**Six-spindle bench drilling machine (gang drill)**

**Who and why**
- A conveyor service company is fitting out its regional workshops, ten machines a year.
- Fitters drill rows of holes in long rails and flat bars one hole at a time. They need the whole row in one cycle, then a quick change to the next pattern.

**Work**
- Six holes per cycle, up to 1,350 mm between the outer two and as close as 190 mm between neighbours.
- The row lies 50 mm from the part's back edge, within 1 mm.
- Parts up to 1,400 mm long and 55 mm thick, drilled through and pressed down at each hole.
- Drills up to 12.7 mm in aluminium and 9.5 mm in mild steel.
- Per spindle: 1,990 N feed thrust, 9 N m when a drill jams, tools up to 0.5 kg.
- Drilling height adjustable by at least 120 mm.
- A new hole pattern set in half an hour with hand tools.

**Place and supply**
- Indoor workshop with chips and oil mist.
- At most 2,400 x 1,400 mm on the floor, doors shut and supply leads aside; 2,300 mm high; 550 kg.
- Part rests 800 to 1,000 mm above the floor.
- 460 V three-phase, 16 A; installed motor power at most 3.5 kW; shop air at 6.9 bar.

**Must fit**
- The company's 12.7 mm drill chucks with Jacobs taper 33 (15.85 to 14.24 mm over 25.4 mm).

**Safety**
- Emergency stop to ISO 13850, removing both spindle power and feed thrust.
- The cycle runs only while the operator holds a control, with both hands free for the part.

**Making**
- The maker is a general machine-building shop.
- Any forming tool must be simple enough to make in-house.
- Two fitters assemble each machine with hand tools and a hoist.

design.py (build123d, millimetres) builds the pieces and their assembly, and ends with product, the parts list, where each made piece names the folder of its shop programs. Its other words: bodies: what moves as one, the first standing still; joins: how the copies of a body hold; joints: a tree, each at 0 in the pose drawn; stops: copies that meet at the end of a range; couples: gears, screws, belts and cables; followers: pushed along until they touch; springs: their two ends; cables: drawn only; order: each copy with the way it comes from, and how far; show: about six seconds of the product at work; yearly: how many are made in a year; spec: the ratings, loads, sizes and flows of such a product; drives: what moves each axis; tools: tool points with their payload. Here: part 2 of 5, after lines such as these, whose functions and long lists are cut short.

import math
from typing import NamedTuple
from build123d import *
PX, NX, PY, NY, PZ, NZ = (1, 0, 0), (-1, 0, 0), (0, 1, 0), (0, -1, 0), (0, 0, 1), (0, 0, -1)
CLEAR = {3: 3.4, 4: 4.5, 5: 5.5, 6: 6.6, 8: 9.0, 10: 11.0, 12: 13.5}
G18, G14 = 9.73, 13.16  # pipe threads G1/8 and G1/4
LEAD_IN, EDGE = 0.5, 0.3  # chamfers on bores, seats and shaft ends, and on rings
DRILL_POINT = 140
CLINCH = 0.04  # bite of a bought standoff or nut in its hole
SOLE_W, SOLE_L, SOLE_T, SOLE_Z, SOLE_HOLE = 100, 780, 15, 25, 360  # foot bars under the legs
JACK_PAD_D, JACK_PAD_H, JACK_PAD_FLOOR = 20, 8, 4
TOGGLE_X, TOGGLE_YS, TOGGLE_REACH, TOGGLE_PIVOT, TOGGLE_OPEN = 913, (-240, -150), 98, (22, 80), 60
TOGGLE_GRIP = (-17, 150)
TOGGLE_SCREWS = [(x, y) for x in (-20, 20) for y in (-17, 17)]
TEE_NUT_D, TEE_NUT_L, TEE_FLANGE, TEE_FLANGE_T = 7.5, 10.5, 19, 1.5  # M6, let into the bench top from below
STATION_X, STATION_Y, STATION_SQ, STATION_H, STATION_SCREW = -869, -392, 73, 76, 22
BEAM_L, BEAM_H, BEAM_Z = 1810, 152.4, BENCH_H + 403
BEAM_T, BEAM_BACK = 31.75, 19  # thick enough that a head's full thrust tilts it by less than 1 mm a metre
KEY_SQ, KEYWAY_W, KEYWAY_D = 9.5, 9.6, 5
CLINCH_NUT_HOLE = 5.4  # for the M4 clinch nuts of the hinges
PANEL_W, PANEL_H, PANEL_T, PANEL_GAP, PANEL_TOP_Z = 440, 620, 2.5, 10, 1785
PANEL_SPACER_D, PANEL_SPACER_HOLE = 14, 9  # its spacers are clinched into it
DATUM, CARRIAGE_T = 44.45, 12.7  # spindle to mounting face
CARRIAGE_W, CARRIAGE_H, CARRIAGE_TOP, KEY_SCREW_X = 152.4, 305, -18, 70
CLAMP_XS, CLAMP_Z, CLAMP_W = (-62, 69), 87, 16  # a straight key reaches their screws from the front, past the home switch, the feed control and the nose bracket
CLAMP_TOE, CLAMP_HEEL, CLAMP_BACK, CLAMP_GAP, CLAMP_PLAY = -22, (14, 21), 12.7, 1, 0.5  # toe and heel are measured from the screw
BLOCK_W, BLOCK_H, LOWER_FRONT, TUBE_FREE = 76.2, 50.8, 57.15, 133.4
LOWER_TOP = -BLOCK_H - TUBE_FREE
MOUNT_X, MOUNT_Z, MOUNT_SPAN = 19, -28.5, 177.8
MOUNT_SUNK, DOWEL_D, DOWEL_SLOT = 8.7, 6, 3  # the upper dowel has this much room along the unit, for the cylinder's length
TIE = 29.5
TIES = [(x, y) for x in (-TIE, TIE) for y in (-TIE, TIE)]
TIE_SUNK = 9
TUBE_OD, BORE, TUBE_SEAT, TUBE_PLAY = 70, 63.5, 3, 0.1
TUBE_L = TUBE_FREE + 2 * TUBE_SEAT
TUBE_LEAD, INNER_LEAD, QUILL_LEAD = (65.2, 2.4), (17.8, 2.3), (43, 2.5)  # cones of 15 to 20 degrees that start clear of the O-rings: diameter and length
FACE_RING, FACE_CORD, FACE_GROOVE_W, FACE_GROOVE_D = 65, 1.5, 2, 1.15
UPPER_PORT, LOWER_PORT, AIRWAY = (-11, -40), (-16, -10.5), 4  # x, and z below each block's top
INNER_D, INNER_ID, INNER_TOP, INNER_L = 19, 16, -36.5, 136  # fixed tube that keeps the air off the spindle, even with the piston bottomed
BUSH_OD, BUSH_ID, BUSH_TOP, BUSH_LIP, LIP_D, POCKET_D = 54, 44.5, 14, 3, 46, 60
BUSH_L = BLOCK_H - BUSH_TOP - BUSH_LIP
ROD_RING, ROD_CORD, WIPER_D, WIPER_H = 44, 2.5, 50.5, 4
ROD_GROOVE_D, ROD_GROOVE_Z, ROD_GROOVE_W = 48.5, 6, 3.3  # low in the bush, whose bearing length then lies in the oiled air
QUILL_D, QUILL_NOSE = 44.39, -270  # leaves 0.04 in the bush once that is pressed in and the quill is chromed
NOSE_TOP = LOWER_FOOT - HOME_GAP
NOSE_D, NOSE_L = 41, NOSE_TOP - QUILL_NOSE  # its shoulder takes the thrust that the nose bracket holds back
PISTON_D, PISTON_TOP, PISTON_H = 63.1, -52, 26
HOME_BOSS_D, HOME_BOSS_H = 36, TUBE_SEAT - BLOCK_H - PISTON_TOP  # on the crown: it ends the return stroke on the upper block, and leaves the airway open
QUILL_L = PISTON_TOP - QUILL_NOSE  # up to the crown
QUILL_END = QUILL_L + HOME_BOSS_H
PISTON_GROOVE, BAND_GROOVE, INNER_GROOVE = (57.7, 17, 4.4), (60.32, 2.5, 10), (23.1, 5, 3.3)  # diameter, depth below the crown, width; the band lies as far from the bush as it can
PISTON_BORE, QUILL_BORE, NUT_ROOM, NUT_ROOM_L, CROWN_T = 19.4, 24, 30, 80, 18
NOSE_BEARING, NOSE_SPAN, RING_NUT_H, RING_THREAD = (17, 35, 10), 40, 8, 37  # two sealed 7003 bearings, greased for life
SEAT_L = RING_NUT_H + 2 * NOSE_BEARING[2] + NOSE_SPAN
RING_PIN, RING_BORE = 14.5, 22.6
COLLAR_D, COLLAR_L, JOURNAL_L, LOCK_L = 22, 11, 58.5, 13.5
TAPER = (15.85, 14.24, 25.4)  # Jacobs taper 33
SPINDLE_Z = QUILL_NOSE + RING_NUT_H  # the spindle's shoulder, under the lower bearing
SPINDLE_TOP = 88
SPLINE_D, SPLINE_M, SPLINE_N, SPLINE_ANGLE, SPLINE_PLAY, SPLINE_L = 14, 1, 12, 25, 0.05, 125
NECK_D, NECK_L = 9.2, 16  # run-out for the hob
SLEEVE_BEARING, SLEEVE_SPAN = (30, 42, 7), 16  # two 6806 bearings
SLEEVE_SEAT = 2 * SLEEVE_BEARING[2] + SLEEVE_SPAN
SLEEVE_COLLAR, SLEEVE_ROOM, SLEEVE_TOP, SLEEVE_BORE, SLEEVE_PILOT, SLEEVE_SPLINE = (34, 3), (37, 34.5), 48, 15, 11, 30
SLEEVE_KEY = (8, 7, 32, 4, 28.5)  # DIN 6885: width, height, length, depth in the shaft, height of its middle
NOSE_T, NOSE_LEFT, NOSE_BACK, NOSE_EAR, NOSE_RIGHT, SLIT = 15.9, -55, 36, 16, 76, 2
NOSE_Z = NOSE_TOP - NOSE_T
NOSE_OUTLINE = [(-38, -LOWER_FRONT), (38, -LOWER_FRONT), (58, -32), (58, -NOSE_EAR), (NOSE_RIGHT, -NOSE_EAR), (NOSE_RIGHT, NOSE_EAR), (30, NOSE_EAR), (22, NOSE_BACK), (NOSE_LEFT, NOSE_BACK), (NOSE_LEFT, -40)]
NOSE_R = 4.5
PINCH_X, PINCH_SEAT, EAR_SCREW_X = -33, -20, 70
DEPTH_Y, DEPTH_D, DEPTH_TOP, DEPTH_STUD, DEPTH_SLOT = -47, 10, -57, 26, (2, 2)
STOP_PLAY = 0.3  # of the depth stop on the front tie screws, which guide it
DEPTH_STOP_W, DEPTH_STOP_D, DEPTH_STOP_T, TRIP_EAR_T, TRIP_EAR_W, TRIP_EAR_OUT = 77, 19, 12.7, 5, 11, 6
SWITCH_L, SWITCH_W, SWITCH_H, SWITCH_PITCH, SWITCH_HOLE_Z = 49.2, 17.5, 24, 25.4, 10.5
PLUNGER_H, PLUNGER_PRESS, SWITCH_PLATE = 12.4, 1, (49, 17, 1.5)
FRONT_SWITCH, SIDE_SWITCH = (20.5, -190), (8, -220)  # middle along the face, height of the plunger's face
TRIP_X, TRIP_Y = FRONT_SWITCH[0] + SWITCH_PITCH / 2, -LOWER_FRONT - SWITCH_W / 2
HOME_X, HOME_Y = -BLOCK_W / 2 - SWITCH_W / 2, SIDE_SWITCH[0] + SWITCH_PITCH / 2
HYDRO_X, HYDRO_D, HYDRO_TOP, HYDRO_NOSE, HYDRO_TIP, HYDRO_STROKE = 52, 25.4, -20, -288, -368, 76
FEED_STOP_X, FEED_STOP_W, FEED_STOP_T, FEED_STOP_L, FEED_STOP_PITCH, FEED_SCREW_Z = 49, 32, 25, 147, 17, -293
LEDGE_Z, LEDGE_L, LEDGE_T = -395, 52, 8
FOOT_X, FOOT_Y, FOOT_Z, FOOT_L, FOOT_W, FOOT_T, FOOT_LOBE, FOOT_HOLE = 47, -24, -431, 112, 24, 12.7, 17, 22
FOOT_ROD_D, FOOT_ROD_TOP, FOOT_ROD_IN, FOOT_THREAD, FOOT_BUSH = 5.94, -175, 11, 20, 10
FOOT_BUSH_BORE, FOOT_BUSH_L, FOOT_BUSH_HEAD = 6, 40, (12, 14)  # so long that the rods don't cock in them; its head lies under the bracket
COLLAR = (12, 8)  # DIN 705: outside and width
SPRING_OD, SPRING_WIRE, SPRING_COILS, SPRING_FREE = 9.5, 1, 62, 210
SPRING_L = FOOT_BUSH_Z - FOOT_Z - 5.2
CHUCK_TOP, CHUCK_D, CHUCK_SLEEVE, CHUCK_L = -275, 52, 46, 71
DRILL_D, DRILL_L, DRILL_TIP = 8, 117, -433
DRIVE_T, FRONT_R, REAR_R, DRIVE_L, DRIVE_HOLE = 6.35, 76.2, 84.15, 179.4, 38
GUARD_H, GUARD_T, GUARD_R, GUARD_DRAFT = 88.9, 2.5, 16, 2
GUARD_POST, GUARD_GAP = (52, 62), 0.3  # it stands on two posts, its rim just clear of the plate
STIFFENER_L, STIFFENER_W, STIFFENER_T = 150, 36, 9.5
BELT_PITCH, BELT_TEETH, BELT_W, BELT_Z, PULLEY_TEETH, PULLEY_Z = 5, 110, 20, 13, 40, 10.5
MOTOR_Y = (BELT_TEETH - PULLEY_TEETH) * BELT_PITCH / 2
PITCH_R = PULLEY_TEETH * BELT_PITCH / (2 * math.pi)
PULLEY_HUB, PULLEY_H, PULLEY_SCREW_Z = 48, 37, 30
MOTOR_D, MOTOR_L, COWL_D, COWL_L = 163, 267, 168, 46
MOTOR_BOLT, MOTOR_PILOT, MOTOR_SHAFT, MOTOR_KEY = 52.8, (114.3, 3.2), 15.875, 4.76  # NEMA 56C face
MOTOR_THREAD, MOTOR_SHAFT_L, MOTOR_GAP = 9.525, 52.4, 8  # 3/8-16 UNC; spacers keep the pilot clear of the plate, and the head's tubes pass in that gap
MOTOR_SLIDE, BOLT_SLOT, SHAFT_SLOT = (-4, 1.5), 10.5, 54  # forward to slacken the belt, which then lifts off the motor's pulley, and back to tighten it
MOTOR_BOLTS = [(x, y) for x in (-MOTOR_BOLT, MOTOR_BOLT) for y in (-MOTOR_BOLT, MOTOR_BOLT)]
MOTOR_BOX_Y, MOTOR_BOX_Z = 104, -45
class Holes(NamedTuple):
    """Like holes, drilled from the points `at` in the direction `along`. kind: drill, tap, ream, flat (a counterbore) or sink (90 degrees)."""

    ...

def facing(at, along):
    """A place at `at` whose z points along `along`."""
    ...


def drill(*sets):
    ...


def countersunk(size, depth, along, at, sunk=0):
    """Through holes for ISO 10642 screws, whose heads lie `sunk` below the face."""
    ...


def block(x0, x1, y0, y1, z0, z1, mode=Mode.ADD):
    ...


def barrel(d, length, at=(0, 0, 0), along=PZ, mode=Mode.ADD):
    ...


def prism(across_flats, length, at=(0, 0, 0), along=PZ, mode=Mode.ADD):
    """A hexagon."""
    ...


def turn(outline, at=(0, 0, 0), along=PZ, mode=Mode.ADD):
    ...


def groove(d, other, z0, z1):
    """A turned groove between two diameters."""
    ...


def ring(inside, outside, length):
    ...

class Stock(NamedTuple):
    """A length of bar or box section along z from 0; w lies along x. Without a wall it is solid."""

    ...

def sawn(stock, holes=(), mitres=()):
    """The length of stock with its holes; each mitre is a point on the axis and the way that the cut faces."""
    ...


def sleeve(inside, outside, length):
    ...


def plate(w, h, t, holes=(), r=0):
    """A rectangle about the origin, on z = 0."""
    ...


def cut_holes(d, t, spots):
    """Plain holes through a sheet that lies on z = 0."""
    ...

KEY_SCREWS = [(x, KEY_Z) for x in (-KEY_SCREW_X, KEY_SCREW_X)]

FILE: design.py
SLIDE_KEY = Stock(KEY_SQ, KEY_SQ, CARRIAGE_W)
SLIDE_KEY_HOLES = [Holes("tap", 4, KEY_SQ, PX, [(-KEY_SQ / 2, 0, CARRIAGE_W / 2 + x) for x, _ in KEY_SCREWS], True)]


def make_slide_key():
    return sawn(SLIDE_KEY, SLIDE_KEY_HOLES)


CLAMP_H = CLAMP_BACK + BEAM_T
CLAMP_STEP = BEAM_H / 2 + CLAMP_PLAY - CLAMP_Z
CLAMP_HOLES = [Holes("tap", 8, 20, NZ, [(0, 0, CLAMP_H - CLAMP_GAP)])]


def make_beam_clamp():
    """Its heel stands on the carriage and its toe behind the beam, so the screw between them squeezes the beam; its step lies along the beam's edge and keeps it from turning"""
    with BuildPart() as clamp:
        block(CLAMP_TOE, CLAMP_HEEL[1], -CLAMP_W / 2, CLAMP_W / 2, 0, CLAMP_H)
        block(CLAMP_TOE, CLAMP_STEP, -CLAMP_W / 2, CLAMP_W / 2, CLAMP_BACK, CLAMP_H, Mode.SUBTRACT)
        block(CLAMP_TOE, CLAMP_HEEL[0], -CLAMP_W / 2, CLAMP_W / 2, CLAMP_H - CLAMP_GAP, CLAMP_H, Mode.SUBTRACT)
        drill(*CLAMP_HOLES)
    return clamp.part


FEED_STOP = Stock(FEED_STOP_W, FEED_STOP_T, FEED_STOP_L)
FEED_STOP_HOLES = [Holes("tap", 8, 15, NY, [(0, FEED_STOP_T / 2, FEED_SCREW_Z - LEDGE_Z + k * FEED_STOP_PITCH) for k in (-1, 0, 1, 2)])]


def make_feed_stop():
    return sawn(FEED_STOP, FEED_STOP_HOLES)


def make_ledge():
    return plate(FEED_STOP_W, LEDGE_L, LEDGE_T, r=2)


# ---- Cylinder; each block has z = 0 at its top

SEAT_D = TUBE_OD + TUBE_PLAY
FACE_GROOVE = FACE_RING + FACE_CORD
RISER_Y = -22  # where the upper port's airway comes down into the cylinder


def mounting_holes(z):
    return [Holes("tap", 8, 14.5, NY, [(x, DATUM, z) for x in (-MOUNT_X, MOUNT_X)]), Holes("ream", DOWEL_D, 9, NY, [(0, DATUM, z)])]


def seat(d, z, depth):
    """A bore with a lead-in, from the face at z; a negative depth goes down."""
    lead = math.copysign(LEAD_IN, depth)
    turn([(0, z), (d + 2 * LEAD_IN, z), (d, z + lead), (d, z + depth), (0, z + depth)], mode=Mode.SUBTRACT)


UPPER_HOLES = [
    Holes("tap", 6, 15.5, NZ, [(x, y, 0) for x, y in TIES]),
    Holes("drill", INNER_ID, BLOCK_H, NZ, [(0, 0, 0)], True),
    Holes("tap", 8, 17.5, PZ, [(x, y, -BLOCK_H) for x, y in TIES]),
    Holes("drill", AIRWAY, 10, PZ, [(UPPER_PORT[0], RISER_Y, TUBE_SEAT - BLOCK_H)]),
    Holes("tap", G18, 7.5, PY, [(UPPER_PORT[0], -DATUM, UPPER_PORT[1])]),
    Holes("drill", AIRWAY, DATUM + RISER_Y + 2, PY, [(UPPER_PORT[0], -DATUM, UPPER_PORT[1])]),
    *mounting_holes(MOUNT_Z),
]


def make_upper_block():
    with BuildPart() as upper:
        block(-BLOCK_W / 2, BLOCK_W / 2, -DATUM, DATUM, -BLOCK_H, 0)
        seat(SLEEVE_BEARING[1], 0, -SLEEVE_SEAT)
        barrel(*SLEEVE_ROOM, along=NZ, mode=Mode.SUBTRACT)
        seat(SEAT_D, -BLOCK_H, TUBE_SEAT)
        groove(FACE_GROOVE - FACE_GROOVE_W, FACE_GROOVE + FACE_GROOVE_W, TUBE_SEAT - BLOCK_H, TUBE_SEAT - BLOCK_H + FACE_GROOVE_D)
        seat(INNER_D, TUBE_SEAT - BLOCK_H, INNER_TOP + BLOCK_H - TUBE_SEAT)
        drill(*UPPER_HOLES)
    return upper.part


SWITCH_SCREWS = (-SWITCH_PITCH / 2, SWITCH_PITCH / 2)
LOWER_HOLES = [
    Holes("drill", 8.5, BLOCK_H, NZ, [(x, y, 0) for x, y in TIES], True),
    Holes("drill", CLEAR[DEPTH_D], BLOCK_H, NZ, [(0, DEPTH_Y, 0)], True),  # the depth rod passes without touching
    Holes("flat", 14, TIE_SUNK, PZ, [(x, y, -BLOCK_H) for x, y in TIES]),
    Holes("tap", G18, 8, PY, [(LOWER_PORT[0], -LOWER_FRONT, LOWER_PORT[1])]),
    Holes("drill", AIRWAY, LOWER_FRONT - 22, PY, [(LOWER_PORT[0], -LOWER_FRONT, LOWER_PORT[1])]),
    Holes("tap", 4, 7.2, PY, [(FRONT_SWITCH[0] + x, -LOWER_FRONT, FRONT_SWITCH[1] - SWITCH_HOLE_Z - LOWER_TOP) for x in SWITCH_SCREWS]),
    Holes("tap", 4, 7.2, PX, [(-BLOCK_W / 2, SIDE_SWITCH[0] + y, SIDE_SWITCH[1] + SWITCH_HOLE_Z - LOWER_TOP) for y in SWITCH_SCREWS]),
    *mounting_holes(MOUNT_Z - MOUNT_SPAN - LOWER_TOP),
]


def make_lower_block():
    with BuildPart() as lower:
        block(-BLOCK_W / 2, BLOCK_W / 2, -LOWER_FRONT, DATUM, -BLOCK_H, 0)
        seat(SEAT_D, 0, -TUBE_SEAT)
        groove(FACE_GROOVE - FACE_GROOVE_W, FACE_GROOVE + FACE_GROOVE_W, -TUBE_SEAT - FACE_GROOVE_D, -TUBE_SEAT)
        barrel(POCKET_D, BUSH_TOP, along=NZ, mode=Mode.SUBTRACT)
        seat(BUSH_OD, -BUSH_TOP, -BUSH_L)
        barrel(LIP_D, BLOCK_H, along=NZ, mode=Mode.SUBTRACT)
        drill(*LOWER_HOLES)
    return lower.part


TUBE_OUTSIDE = [(TUBE_OD - 2 * EDGE, 0), (TUBE_OD, EDGE), (TUBE_OD, TUBE_L - EDGE), (TUBE_OD - 2 * EDGE, TUBE_L)]
TUBE_INSIDE = [(TUBE_LEAD[0], 0), (BORE, TUBE_LEAD[1]), (BORE, TUBE_L - TUBE_LEAD[1]), (TUBE_LEAD[0], TUBE_L)]


def make_cylinder_tube():
    with BuildPart() as tube:
        turn(TUBE_OUTSIDE + TUBE_INSIDE[::-1])
    return tube.part


BUSH_PRESS, INNER_PRESS = 0.08, 0.04  # interference; both go in with retaining compound, which seals their seats


INNER_OUTSIDE = [(INNER_LEAD[0], 0), (INNER_D + INNER_PRESS, INNER_LEAD[1]), (INNER_D + INNER_PRESS, INNER_L - EDGE), (INNER_D + INNER_PRESS - 2 * EDGE, INNER_L)]
INNER_INSIDE = [(INNER_ID + 2 * EDGE, 0), (INNER_ID, EDGE), (INNER_ID, INNER_L - EDGE), (INNER_ID + 2 * EDGE, INNER_L)]


def make_inner_tube():
    with BuildPart() as tube:
        turn(INNER_OUTSIDE + INNER_INSIDE[::-1])
    return tube.part


BUSH_OUTSIDE = [(BUSH_OD + BUSH_PRESS - 2 * LEAD_IN, 0), (BUSH_OD + BUSH_PRESS, LEAD_IN), (BUSH_OD + BUSH_PRESS, BUSH_L - LEAD_IN), (BUSH_OD + BUSH_PRESS - 2 * LEAD_IN, BUSH_L)]
BUSH_INSIDE = [(WIPER_D, 0), (WIPER_D, WIPER_H), (BUSH_ID, WIPER_H), (BUSH_ID, BUSH_L - LEAD_IN), (BUSH_ID + 2 * LEAD_IN, BUSH_L)]


def make_quill_bush():
    with BuildPart() as bush:
        turn(BUSH_OUTSIDE + BUSH_INSIDE[::-1])
        groove(BUSH_ID - 1, ROD_GROOVE_D, ROD_GROOVE_Z, ROD_GROOVE_Z + ROD_GROOVE_W)
    return bush.part


# ---- Quill and spindle

RING_THREAD_L = RING_NUT_H + 0.5
RING_RELIEF = (RING_THREAD + 0.4, 2)
QUILL_TIP = [(NOSE_D - 2 * LEAD_IN, 0), (NOSE_D, LEAD_IN), (NOSE_D, NOSE_L), (QUILL_LEAD[0], NOSE_L)]
QUILL_PISTON = [(PISTON_D - 1, QUILL_L - PISTON_H), (PISTON_D, QUILL_L - PISTON_H + LEAD_IN), (PISTON_D, QUILL_L - LEAD_IN), (PISTON_D - 1, QUILL_L)]
QUILL_BOSS = [(HOME_BOSS_D, QUILL_L), (HOME_BOSS_D, QUILL_END - LEAD_IN), (HOME_BOSS_D - 2 * LEAD_IN, QUILL_END)]
QUILL_OUTSIDE = [*QUILL_TIP, (QUILL_D, NOSE_L + QUILL_LEAD[1]), (QUILL_D, QUILL_L - PISTON_H), *QUILL_PISTON, *QUILL_BOSS]
QUILL_CONE = (QUILL_BORE - PISTON_BORE) / 2 / math.tan(math.radians(DRILL_POINT / 2))
QUILL_INSIDE = [
    (RING_THREAD, 0), (RING_THREAD, RING_THREAD_L), (NOSE_BEARING[1], RING_THREAD_L), (NOSE_BEARING[1], SEAT_L), (NUT_ROOM, SEAT_L), (NUT_ROOM, NUT_ROOM_L),
    (QUILL_BORE, NUT_ROOM_L), (QUILL_BORE, QUILL_L - CROWN_T), (PISTON_BORE, QUILL_L - CROWN_T + QUILL_CONE), (PISTON_BORE, QUILL_END - 1.5), (PISTON_BORE + 1.2, QUILL_END),
]


def make_quill():
    """Piston and hollow rod in one, with z = 0 at the nose."""
    with BuildPart() as quill:
        turn(QUILL_OUTSIDE + QUILL_INSIDE[::-1])
        groove(NOSE_BEARING[1], RING_RELIEF[0], RING_THREAD_L - RING_RELIEF[1], RING_THREAD_L)
        for (d, below, width), other in ((PISTON_GROOVE, BORE), (BAND_GROOVE, BORE), (INNER_GROOVE, INNER_D)):
            groove(d, other, QUILL_L - below - width, QUILL_L - below)
    return quill.part


RING_NUT_HOLES = [Holes("drill", 3, 4, PZ, [(x, 0, 0) for x in (-RING_PIN, RING_PIN)])]  # for a pin spanner
RING_NUT_RECESS = (29.5, 1)  # clears the bearing's inner ring and cage
RING_NUT_OUTSIDE = [(RING_THREAD - 1.4, 0), (RING_THREAD, 0.7), (RING_THREAD, RING_NUT_H - 0.7), (RING_THREAD - 1.4, RING_NUT_H)]
RING_NUT_INSIDE = [(RING_BORE, 0), (RING_BORE, RING_NUT_H - RING_NUT_RECESS[1]), (RING_NUT_RECESS[0], RING_NUT_H - RING_NUT_RECESS[1]), (RING_NUT_RECESS[0], RING_NUT_H)]


def make_ring_nut():
    with BuildPart() as nut:
        turn(RING_NUT_OUTSIDE + RING_NUT_INSIDE[::-1])
        drill(*RING_NUT_HOLES)
    return nut.part


# Spacers: bore, outside, length
NOSE_INNER_SPACER, NOSE_OUTER_SPACER = (17.1, 22, NOSE_SPAN), (30, 34.9, NOSE_SPAN)
SLEEVE_INNER_SPACER, SLEEVE_OUTER_SPACER, PULLEY_SPACER = (30.1, 34, SLEEVE_SPAN), (38, 41.9, SLEEVE_SPAN), (30.1, 34, PULLEY_Z)


def make_nose_inner_spacer():
    return ring(*NOSE_INNER_SPACER)


def make_nose_outer_spacer():
    return ring(*NOSE_OUTER_SPACER)


def make_sleeve_inner_spacer():
    return ring(*SLEEVE_INNER_SPACER)


def make_sleeve_outer_spacer():
    return ring(*SLEEVE_OUTER_SPACER)


def make_pulley_spacer():
    return ring(*PULLEY_SPACER)


def spline_half_angle(r, thicker):
    """Half the angle that a tooth takes at radius r."""
    pitch_r, alpha = SPLINE_M * SPLINE_N / 2, math.radians(SPLINE_ANGLE)
    beta = math.acos(min(pitch_r * math.cos(alpha) / r, 1))
    return (math.pi * SPLINE_M / 2 + thicker) / (2 * pitch_r) + math.tan(alpha) - alpha - math.tan(beta) + beta


def spline_flanks(root, tip, thicker, steps=2):
    """Points on each flank of the involute spline, in order round it, with a tooth on +x."""
    flank = [(r, spline_half_angle(r, thicker)) for r in (root + (tip - root) * k / steps for k in range(steps + 1))]
    sides = [(r, -a) for r, a in flank], flank[::-1]
    return [[(r * math.cos(a + k * math.tau / SPLINE_N), r * math.sin(a + k * math.tau / SPLINE_N)) for r, a in side] for k in range(SPLINE_N) for side in sides]


def spline_section(sizes, z):
    flanks = spline_flanks(*sizes)
    with BuildSketch(Plane.XY.offset(z), mode=Mode.PRIVATE) as section:
        with BuildLine():
            for flank, following in zip(flanks, flanks[1:] + flanks[:1]):
                ThreePointArc(*flank)
                Line(flank[-1], following[0])
        make_face()
    return section.sketch


# Root radius, tip radius, and how much thicker than half the pitch a tooth is
SHAFT_SPLINE, HUB_SPLINE = (SPLINE_M * (SPLINE_N - 2.5) / 2, SPLINE_D / 2 + 0.1, -SPLINE_PLAY), (SLEEVE_PILOT / 2 + 0.05, SPLINE_D / 2 + 0.15, 0.08)
JOURNAL_D = NOSE_BEARING[0] + 0.01  # k5
SPINDLE_L = SPINDLE_TOP - SPINDLE_Z
NECK_Z = SPINDLE_L - SPLINE_L - NECK_L
LOCK_RELIEF = (15.5, 2)
SPINDLE_NOSE = [(TAPER[1] - 1, -COLLAR_L - TAPER[2]), (TAPER[1] + 0.03, LEAD_IN - COLLAR_L - TAPER[2]), (TAPER[0], -COLLAR_L), (COLLAR_D, -COLLAR_L)]
SPINDLE_SHANK = [
    (COLLAR_D, 0), (JOURNAL_D, 0), (JOURNAL_D, JOURNAL_L), (NOSE_BEARING[0], JOURNAL_L), (NOSE_BEARING[0], JOURNAL_L + LOCK_L - 1.5), (SPLINE_D, JOURNAL_L + LOCK_L),
    (SPLINE_D, SPINDLE_L - 1), (SPLINE_D - 2, SPINDLE_L),
]


def make_spindle():
    """z = 0 is the shoulder under the bearings; M17 x 1 for the lock nut above them."""
    with BuildPart() as spindle:
        turn([(0, SPINDLE_NOSE[0][1]), *SPINDLE_NOSE, *SPINDLE_SHANK, (0, SPINDLE_L)])
        groove(LOCK_RELIEF[0], COLLAR_D, JOURNAL_L, JOURNAL_L + LOCK_RELIEF[1])
        groove(NECK_D, COLLAR_D, NECK_Z, NECK_Z + NECK_L)
        with BuildSketch(Plane.XY.offset(SPINDLE_L)):
            Circle(COLLAR_D / 2)
            add(spline_section(SHAFT_SPLINE, 0), mode=Mode.SUBTRACT)
        extrude(amount=-SPLINE_L, mode=Mode.SUBTRACT)
    return spindle.part


SLEEVE_D = SLEEVE_BEARING[0] + 0.01  # k5
SLEEVE_FOOT = -SLEEVE_SEAT - SLEEVE_COLLAR[1]
SLEEVE_OUTSIDE = [(SLEEVE_COLLAR[0], SLEEVE_FOOT), (SLEEVE_COLLAR[0], -SLEEVE_SEAT), (SLEEVE_D, -SLEEVE_SEAT), (SLEEVE_D, SLEEVE_TOP - 1), (SLEEVE_D - 2, SLEEVE_TOP)]


def make_input_sleeve():
    """Carries the pulley, and drives the spindle that slides through it. The spline is greased where it stands out under the guard, and the quill breathes through its roots."""
    width, _, length, depth, middle = SLEEVE_KEY
    with BuildPart() as sleeve:
        turn([(0, SLEEVE_FOOT), *SLEEVE_OUTSIDE, (0, SLEEVE_TOP)])
        barrel(SLEEVE_BORE, SLEEVE_TOP - SLEEVE_FOOT - SLEEVE_SPLINE, (0, 0, SLEEVE_TOP), NZ, Mode.SUBTRACT)
        extrude(spline_section(HUB_SPLINE, SLEEVE_FOOT), amount=SLEEVE_SPLINE, mode=Mode.SUBTRACT)
        with BuildSketch(Plane.YZ.offset(SLEEVE_BEARING[0] / 2 - depth)):
            with Locations((0, middle)):
                SlotOverall(length, width, rotation=90)
        extrude(amount=2 * depth, mode=Mode.SUBTRACT)
    return sleeve.part


# ---- What the quill carries

NOSE_BORES = [((0, 0), NOSE_D + 0.02), ((HYDRO_X, 0), HYDRO_D + 0.02)]
NOSE_HOLES = [
    Holes("drill", 8.2, NOSE_T, NZ, [(0, DEPTH_Y, NOSE_T)], True),
    Holes("ream", FOOT_BUSH, NOSE_T, NZ, [(x, FOOT_Y, NOSE_T) for x in (-FOOT_X, FOOT_X)], True),
    Holes("tap", 5, NOSE_T, NZ, [(HOME_X, HOME_Y, NOSE_T)], True),
    Holes("flat", 11, LOWER_FRONT + PINCH_SEAT, PY, [(PINCH_X, -LOWER_FRONT, NOSE_T / 2)]),
    Holes("drill", CLEAR[6], -PINCH_SEAT, PY, [(PINCH_X, PINCH_SEAT, NOSE_T / 2)], True),
    Holes("drill", CLEAR[5], NOSE_EAR, PY, [(EAR_SCREW_X, -NOSE_EAR, NOSE_T / 2)], True),
    Holes("tap", 6, NOSE_BACK, NY, [(PINCH_X, NOSE_BACK, NOSE_T / 2)], True),
    Holes("tap", 5, NOSE_EAR, NY, [(EAR_SCREW_X, NOSE_EAR, NOSE_T / 2)], True),
]


def rounded_outline(corners, r):
    with BuildSketch(mode=Mode.PRIVATE) as outline:
        Polygon(*corners, align=None)
        fillet(outline.vertices(), r)
    return outline.sketch


def make_nose_bracket():
    """Pinches the quill and the feed control, and carries the depth rod and the foot."""
    with BuildPart() as bracket:
        extrude(rounded_outline(NOSE_OUTLINE, NOSE_R), amount=NOSE_T)
        for (x, y), d in NOSE_BORES:
            turn([(0, 0), (d, 0), (d, NOSE_T - LEAD_IN), (d + 2 * LEAD_IN, NOSE_T), (0, NOSE_T)], (x, y, 0), mode=Mode.SUBTRACT)
        block(NOSE_LEFT, 0, -SLIT / 2, SLIT / 2, 0, NOSE_T, Mode.SUBTRACT)
        block(HYDRO_X, NOSE_RIGHT, -SLIT / 2, SLIT / 2, 0, NOSE_T, Mode.SUBTRACT)
        drill(*NOSE_HOLES)
    return bracket.part


DEPTH_L = DEPTH_TOP - NOSE_TOP
DEPTH_OUTSIDE = [(6.4, -DEPTH_STUD), (8, 0.8 - DEPTH_STUD), (8, 0), (DEPTH_D, 0), (DEPTH_D, DEPTH_L - 1), (DEPTH_D - 2, DEPTH_L)]
DEPTH_STUD_THREAD = 15


def make_depth_rod():
    """M8 below its shoulder, M10 at the top. With its nuts slack, a screwdriver in the slot turns the rod and sets the depth stop."""
    width, deep = DEPTH_SLOT
    with BuildPart() as rod:
        turn([(0, -DEPTH_STUD), *DEPTH_OUTSIDE, (0, DEPTH_L)])
        block(-DEPTH_D, DEPTH_D, -width / 2, width / 2, -DEPTH_STUD, deep - DEPTH_STUD, Mode.SUBTRACT)
    return rod.part


TRIP = (TRIP_X, TRIP_Y - DEPTH_Y)
STOP_BACK = -TIE - DEPTH_Y  # level with the axes of the front tie screws
STOP_CORNERS = [(-DEPTH_STOP_W / 2, -DEPTH_STOP_D / 2), (DEPTH_STOP_W / 2 - TRIP_EAR_W, -DEPTH_STOP_D / 2), (DEPTH_STOP_W / 2 - TRIP_EAR_W, TRIP[1] - TRIP_EAR_OUT), (DEPTH_STOP_W / 2, TRIP[1] - TRIP_EAR_OUT), (DEPTH_STOP_W / 2, STOP_BACK), (-DEPTH_STOP_W / 2, STOP_BACK)]
STOP_R = 3.5
DEPTH_STOP_HOLES = [Holes("tap", DEPTH_D, DEPTH_STOP_T, NZ, [(0, 0, DEPTH_STOP_T)], True), Holes("tap", 5, TRIP_EAR_T, NZ, [(*TRIP, DEPTH_STOP_T)], True)]


def stop_outline():
    with BuildSketch(mode=Mode.PRIVATE) as outline:
        add(rounded_outline(STOP_CORNERS, STOP_R))
        with Locations((0, STOP_BACK)):
            SlotCenterToCenter(2 * TIE, 8 + 2 * STOP_PLAY, mode=Mode.SUBTRACT)
        with Locations((0, -DEPTH_Y)):
            Circle(TUBE_OD / 2 + 1, mode=Mode.SUBTRACT)
    return outline.sketch


def make_depth_stop():
    """Lands on the lower block; the screw in its thin ear trips the depth switch. It straddles the plain shanks of the front tie screws, so neither it nor the quill can turn."""
    with BuildPart() as stop:
        extrude(stop_outline(), amount=DEPTH_STOP_T)
        block(0, DEPTH_STOP_W, TRIP[1] - 10, -DEPTH_STOP_D / 2, 0, DEPTH_STOP_T - TRIP_EAR_T, Mode.SUBTRACT)
        drill(*DEPTH_STOP_HOLES)
    return stop.part


def make_switch_plate():
    return plate(*SWITCH_PLATE, [cut_holes(CLEAR[4], SWITCH_PLATE[2], [(x, 0) for x in SWITCH_SCREWS])], 1.5)


FOOT_HOLES = [cut_holes(FOOT_HOLE, FOOT_T, [(0, 0)]), Holes("tap", 6, FOOT_T, NZ, [(x, FOOT_Y, FOOT_T) for x in (-FOOT_X, FOOT_X)], True)]
FOOT_SCREW = Holes("tap", 5, 12, PY, [(0, FOOT_Y - FOOT_W / 2, FOOT_T / 2)])  # in its front edge, to fix a pointer or a chip shield


def foot_outline():
    with BuildSketch(mode=Mode.PRIVATE) as outline:
        with Locations((0, FOOT_Y)):
            Rectangle(FOOT_L, FOOT_W)
        Circle(FOOT_LOBE)
        fillet(outline.vertices().filter_by(lambda v: v.Y < -1), 5.5)
    return outline.sketch


def make_foot():
    with BuildPart() as foot:
        extrude(foot_outline(), amount=FOOT_T)
        drill(*FOOT_HOLES, FOOT_SCREW)
    return foot.part


FOOT_BUSH_PRESS, FOOT_BUSH_PILOT = 0.03, FOOT_BUSH - 0.2
FOOT_BUSH_OUTSIDE = [
    (FOOT_BUSH_HEAD[0] - 2 * EDGE, 0), (FOOT_BUSH_HEAD[0], EDGE), FOOT_BUSH_HEAD, (FOOT_BUSH + FOOT_BUSH_PRESS, FOOT_BUSH_HEAD[1]), (FOOT_BUSH + FOOT_BUSH_PRESS, FOOT_BUSH_HEAD[1] + NOSE_T - 1),
    (FOOT_BUSH_PILOT, FOOT_BUSH_HEAD[1] + NOSE_T), (FOOT_BUSH_PILOT, FOOT_BUSH_L - EDGE), (FOOT_BUSH_PILOT - 2 * EDGE, FOOT_BUSH_L),
]
FOOT_BUSH_INSIDE = [(FOOT_BUSH_BORE + 2 * EDGE, 0), (FOOT_BUSH_BORE, EDGE), (FOOT_BUSH_BORE, FOOT_BUSH_L - EDGE), (FOOT_BUSH_BORE + 2 * EDGE, FOOT_BUSH_L)]


def make_foot_bush():
    """Pressed into the nose bracket from below; the spring bears on its head, and the collar on its top."""
    with BuildPart() as bush:
        turn(FOOT_BUSH_OUTSIDE + FOOT_BUSH_INSIDE[::-1])
    return bush.part


FOOT_ROD_L = FOOT_ROD_TOP - FOOT_Z + FOOT_ROD_IN
FOOT_ROD_OUTSIDE = [(4.7, 0), (6, 0.65), (6, FOOT_THREAD), (FOOT_ROD_D, FOOT_THREAD), (FOOT_ROD_D, FOOT_ROD_L - LEAD_IN), (FOOT_ROD_D - 1, FOOT_ROD_L)]


def make_foot_rod():
    with BuildPart() as rod:
        turn([(0, 0), *FOOT_ROD_OUTSIDE, (0, FOOT_ROD_L)])
    return rod.part


def make_foot_spring():
    """The room that its coils take"""
    with BuildPart() as spring:
        barrel(SPRING_OD, SPRING_L)
        barrel(SPRING_OD - 2 * SPRING_WIRE, SPRING_L, mode=Mode.SUBTRACT)
    return spring.part


# ---- Belt drive

FLARE = math.asin((REAR_R - FRONT_R) / DRIVE_L)  # the guard widens toward the motor
GUARD_POSTS = [(x, GUARD_POST[1]) for x in (-GUARD_POST[0], GUARD_POST[0])]
DRIVE_HOLES = [*countersunk(6, DRIVE_T, NZ, [(x, y, DRIVE_T) for x, y in TIES]), cut_holes(CLEAR[6], DRIVE_T, GUARD_POSTS)]
SLOT_Y = MOTOR_Y + sum(MOTOR_SLIDE) / 2
DRIVE_SLOTS = [((x, SLOT_Y + y), BOLT_SLOT) for x, y in MOTOR_BOLTS] + [((0, SLOT_Y), SHAFT_SLOT)]


def loop_round(front, rear, apart, z=0):
    """The outline round two circles of these radii, at the origin and `apart` along y."""
    flare = math.asin((rear - front) / apart)
    a, b = (front * math.cos(flare), -front * math.sin(flare)), (rear * math.cos(flare), apart - rear * math.sin(flare))
    with BuildSketch(Plane.XY.offset(z), mode=Mode.PRIVATE) as outline:
        with BuildLine():
            Line(a, b)
            ThreePointArc(b, (0, apart + rear), (-b[0], b[1]))
            Line((-b[0], b[1]), (-a[0], a[1]))
            ThreePointArc((-a[0], a[1]), (0, -front), a)
        make_face()
    return outline.sketch


def drive_outline(inset=0, z=0):
    return loop_round(FRONT_R - inset, REAR_R - inset, DRIVE_L, z)


def make_drive_plate():
    with BuildPart() as drive:
        extrude(drive_outline(), amount=DRIVE_T)
        with BuildSketch():
            Circle(DRIVE_HOLE / 2)
            for middle, width in DRIVE_SLOTS:
                with Locations(middle):
                    SlotCenterToCenter(MOTOR_SLIDE[1] - MOTOR_SLIDE[0], width, rotation=90)
        extrude(amount=DRIVE_T, mode=Mode.SUBTRACT)
        drill(*DRIVE_HOLES)
    return drive.part


STIFFENER = Stock(STIFFENER_W, STIFFENER_T, STIFFENER_L)
STIFFENER_Y = DATUM + STIFFENER_W / 2
STIFFENER_HOLES = [Holes("tap", 6, STIFFENER_T, NY, [(y - STIFFENER_Y, STIFFENER_T / 2, STIFFENER_L / 2 + x) for x, y in GUARD_POSTS], True)]


def make_stiffener():
    return sawn(STIFFENER, STIFFENER_HOLES)


def guard_body(wall=0, below=0):
    """The guard's outside, or with a wall the room in it; `below` carries it on under its rim."""
    lean = math.tan(math.radians(GUARD_DRAFT))
    with BuildPart(mode=Mode.PRIVATE) as body:
        extrude(drive_outline(wall - below * lean, -below), amount=GUARD_H - wall + below, taper=GUARD_DRAFT)
        fillet(body.edges().group_by(Axis.Z)[-1], GUARD_R - wall)
    return body.part

GUARD_HOLES = [Holes("drill", CLEAR[6], GUARD_T, NZ, [(x, y, GUARD_H) for x, y in GUARD_POSTS], True)]


def make_guard():
    with BuildPart() as guard:
        add(guard_body())
        add(guard_body(GUARD_T), mode=Mode.SUBTRACT)
        drill(*GUARD_HOLES)
    return guard.part


# ---- Standard parts

CAP_HEAD = {4: (7, 4, 3), 5: (8.5, 5, 4), 6: (10, 6, 5), 8: (13, 8, 6)}  # diameter, height, key
HEX_HEAD = {5: (8, 3.5), 6: (10, 4), 8: (13, 5.3), 10: (16, 6.4), 12: (18, 7.5), MOTOR_THREAD: (14.3, 6)}  # across flats, height
PAN_HEAD = {3: (5.6, 2.4), 4: (8, 3.1), 4.2: (8, 3.1), 5: (9.5, 3.7)}
NUT = {5: (8, 4.7), 6: (10, 5.2), 8: (13, 6.8)}
THIN_NUT = {5: (8, 2.5), 10: (16, 5)}


def shank(d, length):
    return [(0, -length), (0.8 * d, -length), (d, 0.1 * d - length)]


def cap_screw(d, length):
    head, high, key = CAP_HEAD[d]
    with BuildPart() as screw:
        turn([*shank(d, length), (d, 0), (head, 0), (head, high), (0, high)])
        prism(key, 0.55 * high, (0, 0, high), NZ, Mode.SUBTRACT)
    return screw.part


def hex_bolt(d, length):
    with BuildPart() as bolt:
        turn([*shank(d, length), (d, 0), (0, 0)])
        prism(*HEX_HEAD[d])
    return bolt.part


def countersunk_screw(d, length):
    with BuildPart() as screw:
        turn([*shank(d, length), (d, -0.62 * d), (2.24 * d, 0), (0, 0)])
        prism(0.62 * d, 0.44 * d, along=NZ, mode=Mode.SUBTRACT)
    return screw.part


def cross_recess(d, z):
    block(-d / 2, d / 2, -d / 10, d / 10, z - d / 3, z, Mode.SUBTRACT)
    block(-d / 10, d / 10, -d / 2, d / 2, z - d / 3, z, Mode.SUBTRACT)


def pan_screw(d, length):
    head, high = PAN_HEAD[d]
    with BuildPart() as screw:
        turn([*shank(d, length), (d, 0), (head, 0), (head, 0.45 * high), (0.6 * head, high), (0, high)])
        cross_recess(0.9 * d, high)
    return screw.part


def wood_screw(d, length):
    with BuildPart() as screw:
        turn([(0, -length), (0.4, -length), (d, 1.2 * d - length), (d, -d / 2), (2 * d, 0), (0, 0)])
        cross_recess(d, 0)
    return screw.part


def make_guard_screw():
    with BuildPart() as screw:
        turn([*shank(6, 10), (6, 0), (10.5, 0), (10.5, 0.6), (8.6, 2.3), (5.4, 3.3), (0, 3.3)])
        prism(4, 2, (0, 0, 3.3), NZ, Mode.SUBTRACT)
    return screw.part


def set_screw(d, length):
    with BuildPart() as screw:
        turn([*shank(d, length), (d, 0), (0, 0)])
        prism(d / 2, d / 2, along=NZ, mode=Mode.SUBTRACT)
    return screw.part


def nut(d, sizes):
    across_flats, high = sizes
    with BuildPart() as part:
        prism(across_flats, high)
        barrel(d, high, mode=Mode.SUBTRACT)
    return part.part


def make_dowel():
    with BuildPart() as dowel:
        turn([(0, 0), (4.8, 0), (6, 0.6), (6, 19.4), (4.8, 20), (0, 20)])
    return dowel.part


def o_ring(bore, cord):
    with BuildPart() as part:
        Torus((bore + cord) / 2, cord / 2)
    return part.part


def make_wiper():
    with BuildPart() as wiper:
        turn([(QUILL_D - 0.3, 0), (WIPER_D, 0), (WIPER_D, WIPER_H), (QUILL_D + 2, WIPER_H), (QUILL_D - 0.3, 1)])
    return wiper.part


def make_wear_band():
    with BuildPart() as band:
        add(sleeve(BAND_GROOVE[0], BAND_GROOVE[0] + 2 * 1.56, BAND_GROOVE[2] - 0.2))
        block(0, BORE, -1, 1, 0, BAND_GROOVE[2], Mode.SUBTRACT)
    return band.part


def make_foot_collar():
    with BuildPart() as collar:
        add(ring(6, COLLAR[0], COLLAR[1]))
        barrel(4, COLLAR[0], (0, 0, COLLAR[1] / 2), NY, Mode.SUBTRACT)
    return collar.part


RACE = {17: 3, 30: 2}  # thickness of a bearing's rings, by its bore


def inner_ring(bore, outside, width):
    return ring(bore, bore + 2 * RACE[bore], width)


def outer_ring(bore, outside, width):
    """With the balls, their cage and the two lip seals as one band"""
    race, balls = outside - 2 * RACE[bore], bore + 2 * RACE[bore] + 0.1
    with BuildPart() as part:
        turn([(race, 0), (outside - 0.6, 0), (outside, 0.3), (outside, width - 0.3), (outside - 0.6, width), (race, width), (race, width - 0.4), (balls, width - 0.4), (balls, 0.4), (race, 0.4)])
    return part.part


def make_lock_nut():
    with BuildPart() as part:
        turn([(17, 0), (23, 0), (28, 1.5), (28, 5), (17, 5)])
        with PolarLocations(14, 4):
            Box(4, 4, 10, mode=Mode.SUBTRACT)
    return part.part


def make_sleeve_key():
    width, height, length, _, _ = SLEEVE_KEY
    with BuildPart() as key:
        with BuildSketch(Plane.YZ):
            SlotOverall(length, width, rotation=90)
        extrude(amount=height)
    return key.part


POST_H, POST_STUD = GUARD_GAP + GUARD_H - GUARD_T, 15


def make_guard_post():
    with BuildPart() as post:
        prism(10, POST_H)
        barrel(6, POST_STUD, along=NZ)
        barrel(6, 12, (0, 0, POST_H), NZ, Mode.SUBTRACT)
    return post.part


def make_tee_nut():
    """Without the prongs that keep it from turning"""
    with BuildPart() as tee:
        turn([(6, 0), (TEE_FLANGE, 0), (TEE_FLANGE, TEE_FLANGE_T), (TEE_NUT_D + CLINCH, TEE_FLANGE_T), (TEE_NUT_D + CLINCH, TEE_NUT_L), (6, TEE_NUT_L)])
    return tee.part


def make_clinch_nut():
    """z = 0 is its seat on the sheet."""
    with BuildPart() as clinch:
        turn([(4, -1.4), (CLINCH_NUT_HOLE + CLINCH, -1.4), (CLINCH_NUT_HOLE + CLINCH, 0), (7.9, 0), (7.9, 2.6), (4, 2.6)])
    return clinch.part


def make_panel_spacer():
    with BuildPart() as spacer:
        turn([(6.4, 0), (PANEL_SPACER_D, 0), (PANEL_SPACER_D, PANEL_GAP), (PANEL_SPACER_HOLE + CLINCH, PANEL_GAP), (PANEL_SPACER_HOLE + CLINCH, PANEL_GAP + PANEL_T), (6.4, PANEL_GAP + PANEL_T)])
    return spacer.part


def make_jack_pad():
    """Spreads the jack screw's force; the screw's tip turns in its socket."""
    with BuildPart() as pad:
        turn([(0, 0), (JACK_PAD_D, 0), (JACK_PAD_D, 2.5), (12, JACK_PAD_FLOOR + 1), (12, JACK_PAD_H), (8.2, JACK_PAD_H), (8.2, JACK_PAD_FLOOR), (0, JACK_PAD_FLOOR)])
    return pad.part


def make_levelling_foot():
    with BuildPart() as foot:
        turn([(0, 0), (60, 0), (60, 6), (24, 15), (0, 15)])
        prism(18, SOLE_Z - 15, (0, 0, 15))
        barrel(12, 35, (0, 0, SOLE_Z))
    return foot.part


def make_lifting_eye():
    """z = 0 is its seat, and its ring stands along x."""
    with BuildPart() as eye:
        turn([*shank(10, 17), (10, 0), (25, 0), (25, 6), (0, 6)])
        with Locations(facing((0, 0, 22.5), PY)):
            Torus(17.5, 5)
    return eye.part


# ---- Bought units on the heads


def make_motor():
    """Fan-cooled, rolled steel frame; z = 0 is the underside of the drive plate."""
    with BuildPart() as motor:
        turn([(0, -MOTOR_GAP), (MOTOR_D + 2, -MOTOR_GAP), (MOTOR_D + 2, -20), (MOTOR_D, -22), (MOTOR_D, COWL_L - MOTOR_L), (COWL_D, COWL_L - MOTOR_L), (COWL_D, -MOTOR_L), (0, -MOTOR_L)])
        fillet(motor.edges().group_by(Axis.Z)[0].filter_by(GeomType.CIRCLE), 20)
        barrel(*MOTOR_PILOT, (0, 0, -MOTOR_GAP))
        for x, y in MOTOR_BOLTS:
            barrel(MOTOR_THREAD, 19, (x, y, -MOTOR_GAP), NZ, Mode.SUBTRACT)
        block(-28, 28, 70, MOTOR_BOX_Y + 16, MOTOR_BOX_Z - 50, MOTOR_BOX_Z + 22)  # terminal box and its lid
        block(-30, 30, MOTOR_BOX_Y + 16, MOTOR_BOX_Y + 19, MOTOR_BOX_Z - 52, MOTOR_BOX_Z + 24)
        for x, z in ((-22, MOTOR_BOX_Z + 16), (22, MOTOR_BOX_Z - 44)):  # the screws of the lid and of the fan's cowl
            barrel(8, 2.5, (x, MOTOR_BOX_Y + 19, z), PY)
        for k in range(4):
            barrel(8, COWL_D / 2 + 2.5, (0, 0, COWL_L - MOTOR_L - 8), Vector(PX).rotate(Axis.Z, 90 * k + 45))
        barrel(22, 76, (-38, MOTOR_BOX_Y, MOTOR_BOX_Z), PX)  # a cable entry on each side
        for side in (-1, 1):
            barrel(11, 20, (38 * side, MOTOR_BOX_Y, MOTOR_BOX_Z), (-side, 0, 0), Mode.SUBTRACT)
        with BuildSketch(Plane.XY.offset(-MOTOR_L)):  # the fan's grille
            for r in (24, 39, 54):
                Circle(82 - r + 4)
                Circle(82 - r - 4, mode=Mode.SUBTRACT)
            with PolarLocations(35, 6):
                Rectangle(70, 6, mode=Mode.SUBTRACT)
        extrude(amount=6, mode=Mode.SUBTRACT)
        barrel(MOTOR_SHAFT + 0.1, 60, along=NZ, mode=Mode.SUBTRACT)
    return motor.part


MOTOR_KEY_R = MOTOR_SHAFT / 2 + 2.1


def make_motor_shaft():
    top = MOTOR_SHAFT_L - MOTOR_GAP
    with BuildPart() as shaft:
        turn([(0, -60), (MOTOR_SHAFT, -60), (MOTOR_SHAFT, top - 1), (MOTOR_SHAFT - 2, top), (0, top)])
        block(0, MOTOR_KEY_R, -MOTOR_KEY / 2, MOTOR_KEY / 2, 12, top - 1)
    return shaft.part


BELT_LAND, BELT_BACK = -0.57, 1.17  # from the pitch line
BELT_TOOTH = [(-1.5, BELT_LAND), (-0.95, -2.5), (0.95, -2.5), (1.5, BELT_LAND)]
PULLEY_GROOVE = [(-1.65, BELT_LAND - 0.03), (-1.15, -2.7), (1.15, -2.7), (1.65, BELT_LAND - 0.03)]


def round_pulley(s, out):
    return (PITCH_R + out) * math.cos(s / PITCH_R), (PITCH_R + out) * math.sin(s / PITCH_R)


def pulley(bore, key_w, key_r, flanges):
    flange, face = 1.5, BELT_W + 2
    with BuildPart() as part:
        with BuildSketch(Plane.XY.offset(flange)):
            Polygon(*[round_pulley(k * BELT_PITCH + s, out) for k in range(PULLEY_TEETH) for s, out in PULLEY_GROOVE], align=None)
        extrude(amount=face)
        for z in (0, flange + face)[:flanges]:
            barrel(2 * PITCH_R + 7, flange, (0, 0, z))
        barrel(PULLEY_HUB, PULLEY_H)
        barrel(bore, PULLEY_H, mode=Mode.SUBTRACT)
        block(0, key_r + 0.2, -key_w / 2 - 0.02, key_w / 2 + 0.02, 0, PULLEY_H, Mode.SUBTRACT)
        barrel(6, PULLEY_HUB, (0, 0, PULLEY_SCREW_Z), PX, Mode.SUBTRACT)
    return part.part


SLEEVE_KEY_R = SLEEVE_BEARING[0] / 2 - SLEEVE_KEY[3] + SLEEVE_KEY[1]


def make_spindle_pulley():
    return pulley(SLEEVE_D + 0.02, SLEEVE_KEY[0], SLEEVE_KEY_R, 2)


def make_motor_pulley():
    """Its only flange is below, so the belt slides on and off along its grooves."""
    return pulley(MOTOR_SHAFT + 0.025, MOTOR_KEY, MOTOR_KEY_R, 1)


def along_belt(s, out):
    """The point s along the loop from the right of the spindle's pulley, and `out` outside the pitch line."""
    half = BELT_TEETH * BELT_PITCH / 2
    s %= 2 * half
    if s >= half:
        x, y = along_belt(s - half, out)
        return -x, MOTOR_Y - y
    x, y = (PITCH_R + out, s - MOTOR_Y) if s < MOTOR_Y else round_pulley(s - MOTOR_Y, out)
    return x, y + MOTOR_Y


def make_belt():
    with BuildPart() as belt:
        with BuildSketch():
            with Locations((0, MOTOR_Y / 2)):
                SlotCenterToCenter(MOTOR_Y, 2 * (PITCH_R + BELT_BACK), rotation=90)
            Polygon(*[along_belt(k * BELT_PITCH + s, out) for k in range(BELT_TEETH) for s, out in BELT_TOOTH], align=None, mode=Mode.SUBTRACT)
        extrude(amount=BELT_W)
    return belt.part


def chuck(grips):
    """Keyed chuck, 0 to 12.7 mm, with its jaws set to `grips`; z = 0 is its top."""
    nose, out = -CHUCK_L, 17 * (1 - grips / 12.7)
    socket = [TAPER[0] - (TAPER[0] - TAPER[1]) * (SPINDLE_Z - COLLAR_L - CHUCK_TOP + deep) / TAPER[2] for deep in (0, 26)]
    with BuildPart() as part:
        turn([(socket[0], 0), (CHUCK_D - 8, 0), (CHUCK_D, -4), (CHUCK_D, -CHUCK_SLEEVE), (42, -CHUCK_SLEEVE), (42, nose + 8), (31, nose), (0, nose), (0, -26), (socket[1], -26)])
        with Locations((0, 0, -CHUCK_SLEEVE)), PolarLocations(CHUCK_D / 2, 24):  # teeth for the key
            Box(8, 2.6, 6, mode=Mode.SUBTRACT)
        for k in range(3):
            way = Vector(0, -1, 0).rotate(Axis.Z, 120 * k + 60)
            barrel(6.2, 8, way * 21 + Vector(0, 0, -CHUCK_SLEEVE - 9), -way, Mode.SUBTRACT)
        if out:
            turn([(0, nose), (grips + 7 + out / 2, nose), (grips + 7, nose - out), (0, nose - out)])
            with Locations((0, 0, nose)), PolarLocations(0, 3, 30):
                Box(15, 1.2 + grips / 3, out, align=(Align.MIN, Align.CENTER, Align.MAX), mode=Mode.SUBTRACT)
        barrel(max(grips, 2), DRILL_TIP + DRILL_L - CHUCK_TOP - nose + out, (0, 0, nose - out), mode=Mode.SUBTRACT)
    return part.part


def make_drill():
    fluted = 72
    with BuildSketch() as section:
        Circle(DRILL_D / 2)
        with PolarLocations(3.3, 2):
            Circle(2.5, mode=Mode.SUBTRACT)
    with BuildPart() as bit:
        add(Solid.extrude_linear_with_rotation(section.face(), (0, 0, 0), (0, 0, fluted), 600))
        turn([(0, -1), (DRILL_D + 2, -1), (DRILL_D + 2, 3), (0, 0)], mode=Mode.SUBTRACT)
        barrel(DRILL_D, DRILL_L - fluted, (0, 0, fluted))
    return bit.part


HYDRO_PORT, HYDRO_PORT_WAY, HYDRO_PORT_L = 7, Vector(1, 0, 0).rotate(Axis.Z, -55), 22
HYDRO_FLOOR = 14


def make_feed_control():
    """z = 0 is its nose; the knob on top meters the feed. Its rod stays in between pecks, until air at the port drives it out."""
    top = HYDRO_TOP - HYDRO_NOSE
    with BuildPart() as body:
        turn([(0, 0), (18, 0), (18, 13), (HYDRO_D - 1, 13), (HYDRO_D, 13.5), (HYDRO_D, top), (16, top), (16, top + 15), (14, top + 16), (0, top + 16)])
        barrel(HYDRO_D + 4, 1.2, (0, 0, NOSE_Z - HYDRO_NOSE), NZ)  # retaining ring: it bears under the bracket, and takes the thrust
        barrel(9, HYDRO_PORT_L, (0, 0, HYDRO_PORT), HYDRO_PORT_WAY)
        barrel(4.2, 10, Vector(0, 0, HYDRO_PORT) + HYDRO_PORT_WAY * HYDRO_PORT_L, -HYDRO_PORT_WAY, Mode.SUBTRACT)
        barrel(6, 20, (-10, 0, top + 8), PX, Mode.SUBTRACT)
        barrel(8.1, HYDRO_FLOOR, mode=Mode.SUBTRACT)
        barrel(14.1, HYDRO_STROKE + 6, (0, 0, HYDRO_FLOOR), mode=Mode.SUBTRACT)
    return body.part


def make_feed_rod():
    length = HYDRO_NOSE - HYDRO_TIP + HYDRO_FLOOR
    with BuildPart() as rod:
        turn([(0, 0), (7, 0), (8, 0.5), (8, length), (14, length), (14, length + 6), (0, length + 6)])
    return rod.part


PLUNGER_TRAVEL = 3


def make_switch():
    with BuildPart() as switch:
        block(-SWITCH_L / 2, SWITCH_L / 2, -SWITCH_W / 2, SWITCH_W / 2, -SWITCH_H, 0)
        for x in SWITCH_SCREWS:
            barrel(4.2, SWITCH_W, (x, -SWITCH_W / 2, -SWITCH_HOLE_Z), PY, Mode.SUBTRACT)
        turn([(0, 0), (6.1, 0), (6.1, -1.5), (8.2, -1.5), (8.2, -2.5 - PLUNGER_TRAVEL), (0, -2.5 - PLUNGER_TRAVEL)], (SWITCH_PITCH / 2, 0, 0), mode=Mode.SUBTRACT)
    return switch.part


def make_plunger():
    with BuildPart() as plunger:
        turn([(0, -2.5), (8, -2.5), (8, -1.5), (6, -1.5), (6, PLUNGER_H - 1), (4, PLUNGER_H), (0, PLUNGER_H)])
    return plunger.part


ELBOW_H, ELBOW_ARM = 14, 21


def make_air_elbow():
    """z = 0 is its seat; the tube goes in from +x."""
    with BuildPart() as elbow:
        barrel(G18, 6, along=NZ)
        prism(13, 5)
        barrel(12.6, 20.4)
        barrel(11.6, ELBOW_ARM, (0, 0, ELBOW_H), PX)
        barrel(4, ELBOW_H + 8, (0, 0, -6), mode=Mode.SUBTRACT)
        barrel(3.6, ELBOW_ARM, (0, 0, ELBOW_H), PX, Mode.SUBTRACT)
        barrel(6.2, 16, (ELBOW_ARM, 0, ELBOW_H), NX, Mode.SUBTRACT)
    return elbow.part


# ---- Bought units on the bench

TOGGLE_BAR = 16


def make_toggle_base():
    px, pz = TOGGLE_PIVOT
    stop = Vector(14, 0, -TOGGLE_BAR / 2 - 3).rotate(Axis.Y, TOGGLE_OPEN)
    with BuildPart() as base:
        block(-32, 32, -24, 24, 0, 3)
        with BuildSketch(Plane.XZ) as cheek:
            Polygon((-28, 3), (30, 3), (30, pz + 8), (px - 10, pz + 8), (-8, pz - 14), (-28, pz - 14), align=None)
        extrude(cheek.sketch, amount=10, both=True)
        block(-32, 32, -7.2, 7.2, 3, pz + 8, Mode.SUBTRACT)
        for x, z in ((px, pz), (px + stop.X, pz + stop.Z), (-18, pz - 24)):
            barrel(6, 24, (x, -12, z), PY)
        drill(cut_holes(CLEAR[6], 3, TOGGLE_SCREWS))
    return base.part


def make_toggle_lever():
    """Bar, links and handle move as one here"""
    px, pz = TOGGLE_PIVOT
    with BuildPart() as lever:
        block(-TOGGLE_REACH - 14, px + 18, -7, 7, pz - TOGGLE_BAR / 2, pz + TOGGLE_BAR / 2)
        block(TOGGLE_GRIP[0] - 9, TOGGLE_GRIP[0] + 9, -5, 5, pz, TOGGLE_GRIP[1])
        for z in (pz + 20, pz + 42):
            barrel(8, 14, (TOGGLE_GRIP[0], -7, z), PY)
        barrel(6.1, 14, (px, -7, pz), PY, Mode.SUBTRACT)
        barrel(8, 40, (-TOGGLE_REACH, 0, pz - 20), mode=Mode.SUBTRACT)
    return lever.part


def make_toggle_grip():
    with BuildPart() as grip:
        barrel(23, 71)
        fillet(grip.edges().sort_by(Axis.Z)[-1], 9)
    return grip.part


def make_toggle_spindle():
    with BuildPart() as spindle:
        turn([(0, 0), (16, 0), (22, 4), (22, 12), (12, 15), (8, 15), (8, 82), (0, 82)])
    return spindle.part


STATION_ENTRY = 30


def make_stop_station():
    half = STATION_SQ / 2
    with BuildPart() as station:
        block(-half, half, -half, half, 0, STATION_H)
        fillet(station.edges().filter_by(Axis.Z), 5)
        with BuildSketch(Plane.XY.offset(STATION_H - 18)):  # the lid's seam
            Rectangle(STATION_SQ + 2, STATION_SQ + 2)
            RectangleRounded(STATION_SQ - 2, STATION_SQ - 2, 4, mode=Mode.SUBTRACT)
        extrude(amount=1, mode=Mode.SUBTRACT)
        with Locations((0, 0, STATION_H)), GridLocations(58, 58, 2, 2):
            Cylinder(3.5, 4, mode=Mode.SUBTRACT)
        barrel(14, 10, (0, half, STATION_ENTRY), PY)
        barrel(6.5, 20, (0, half + 10, STATION_ENTRY), NY, Mode.SUBTRACT)
        barrel(22, 14, (0, 0, STATION_H), NZ, Mode.SUBTRACT)
        for y in (-STATION_SCREW, STATION_SCREW):
            barrel(5, 13, (0, y, 0), mode=Mode.SUBTRACT)
    return station.part


PEDAL_W, PEDAL_L, PEDAL_H, PEDAL_SWING, PEDAL_LEAD = 90, 120, 34, 3.3, 7
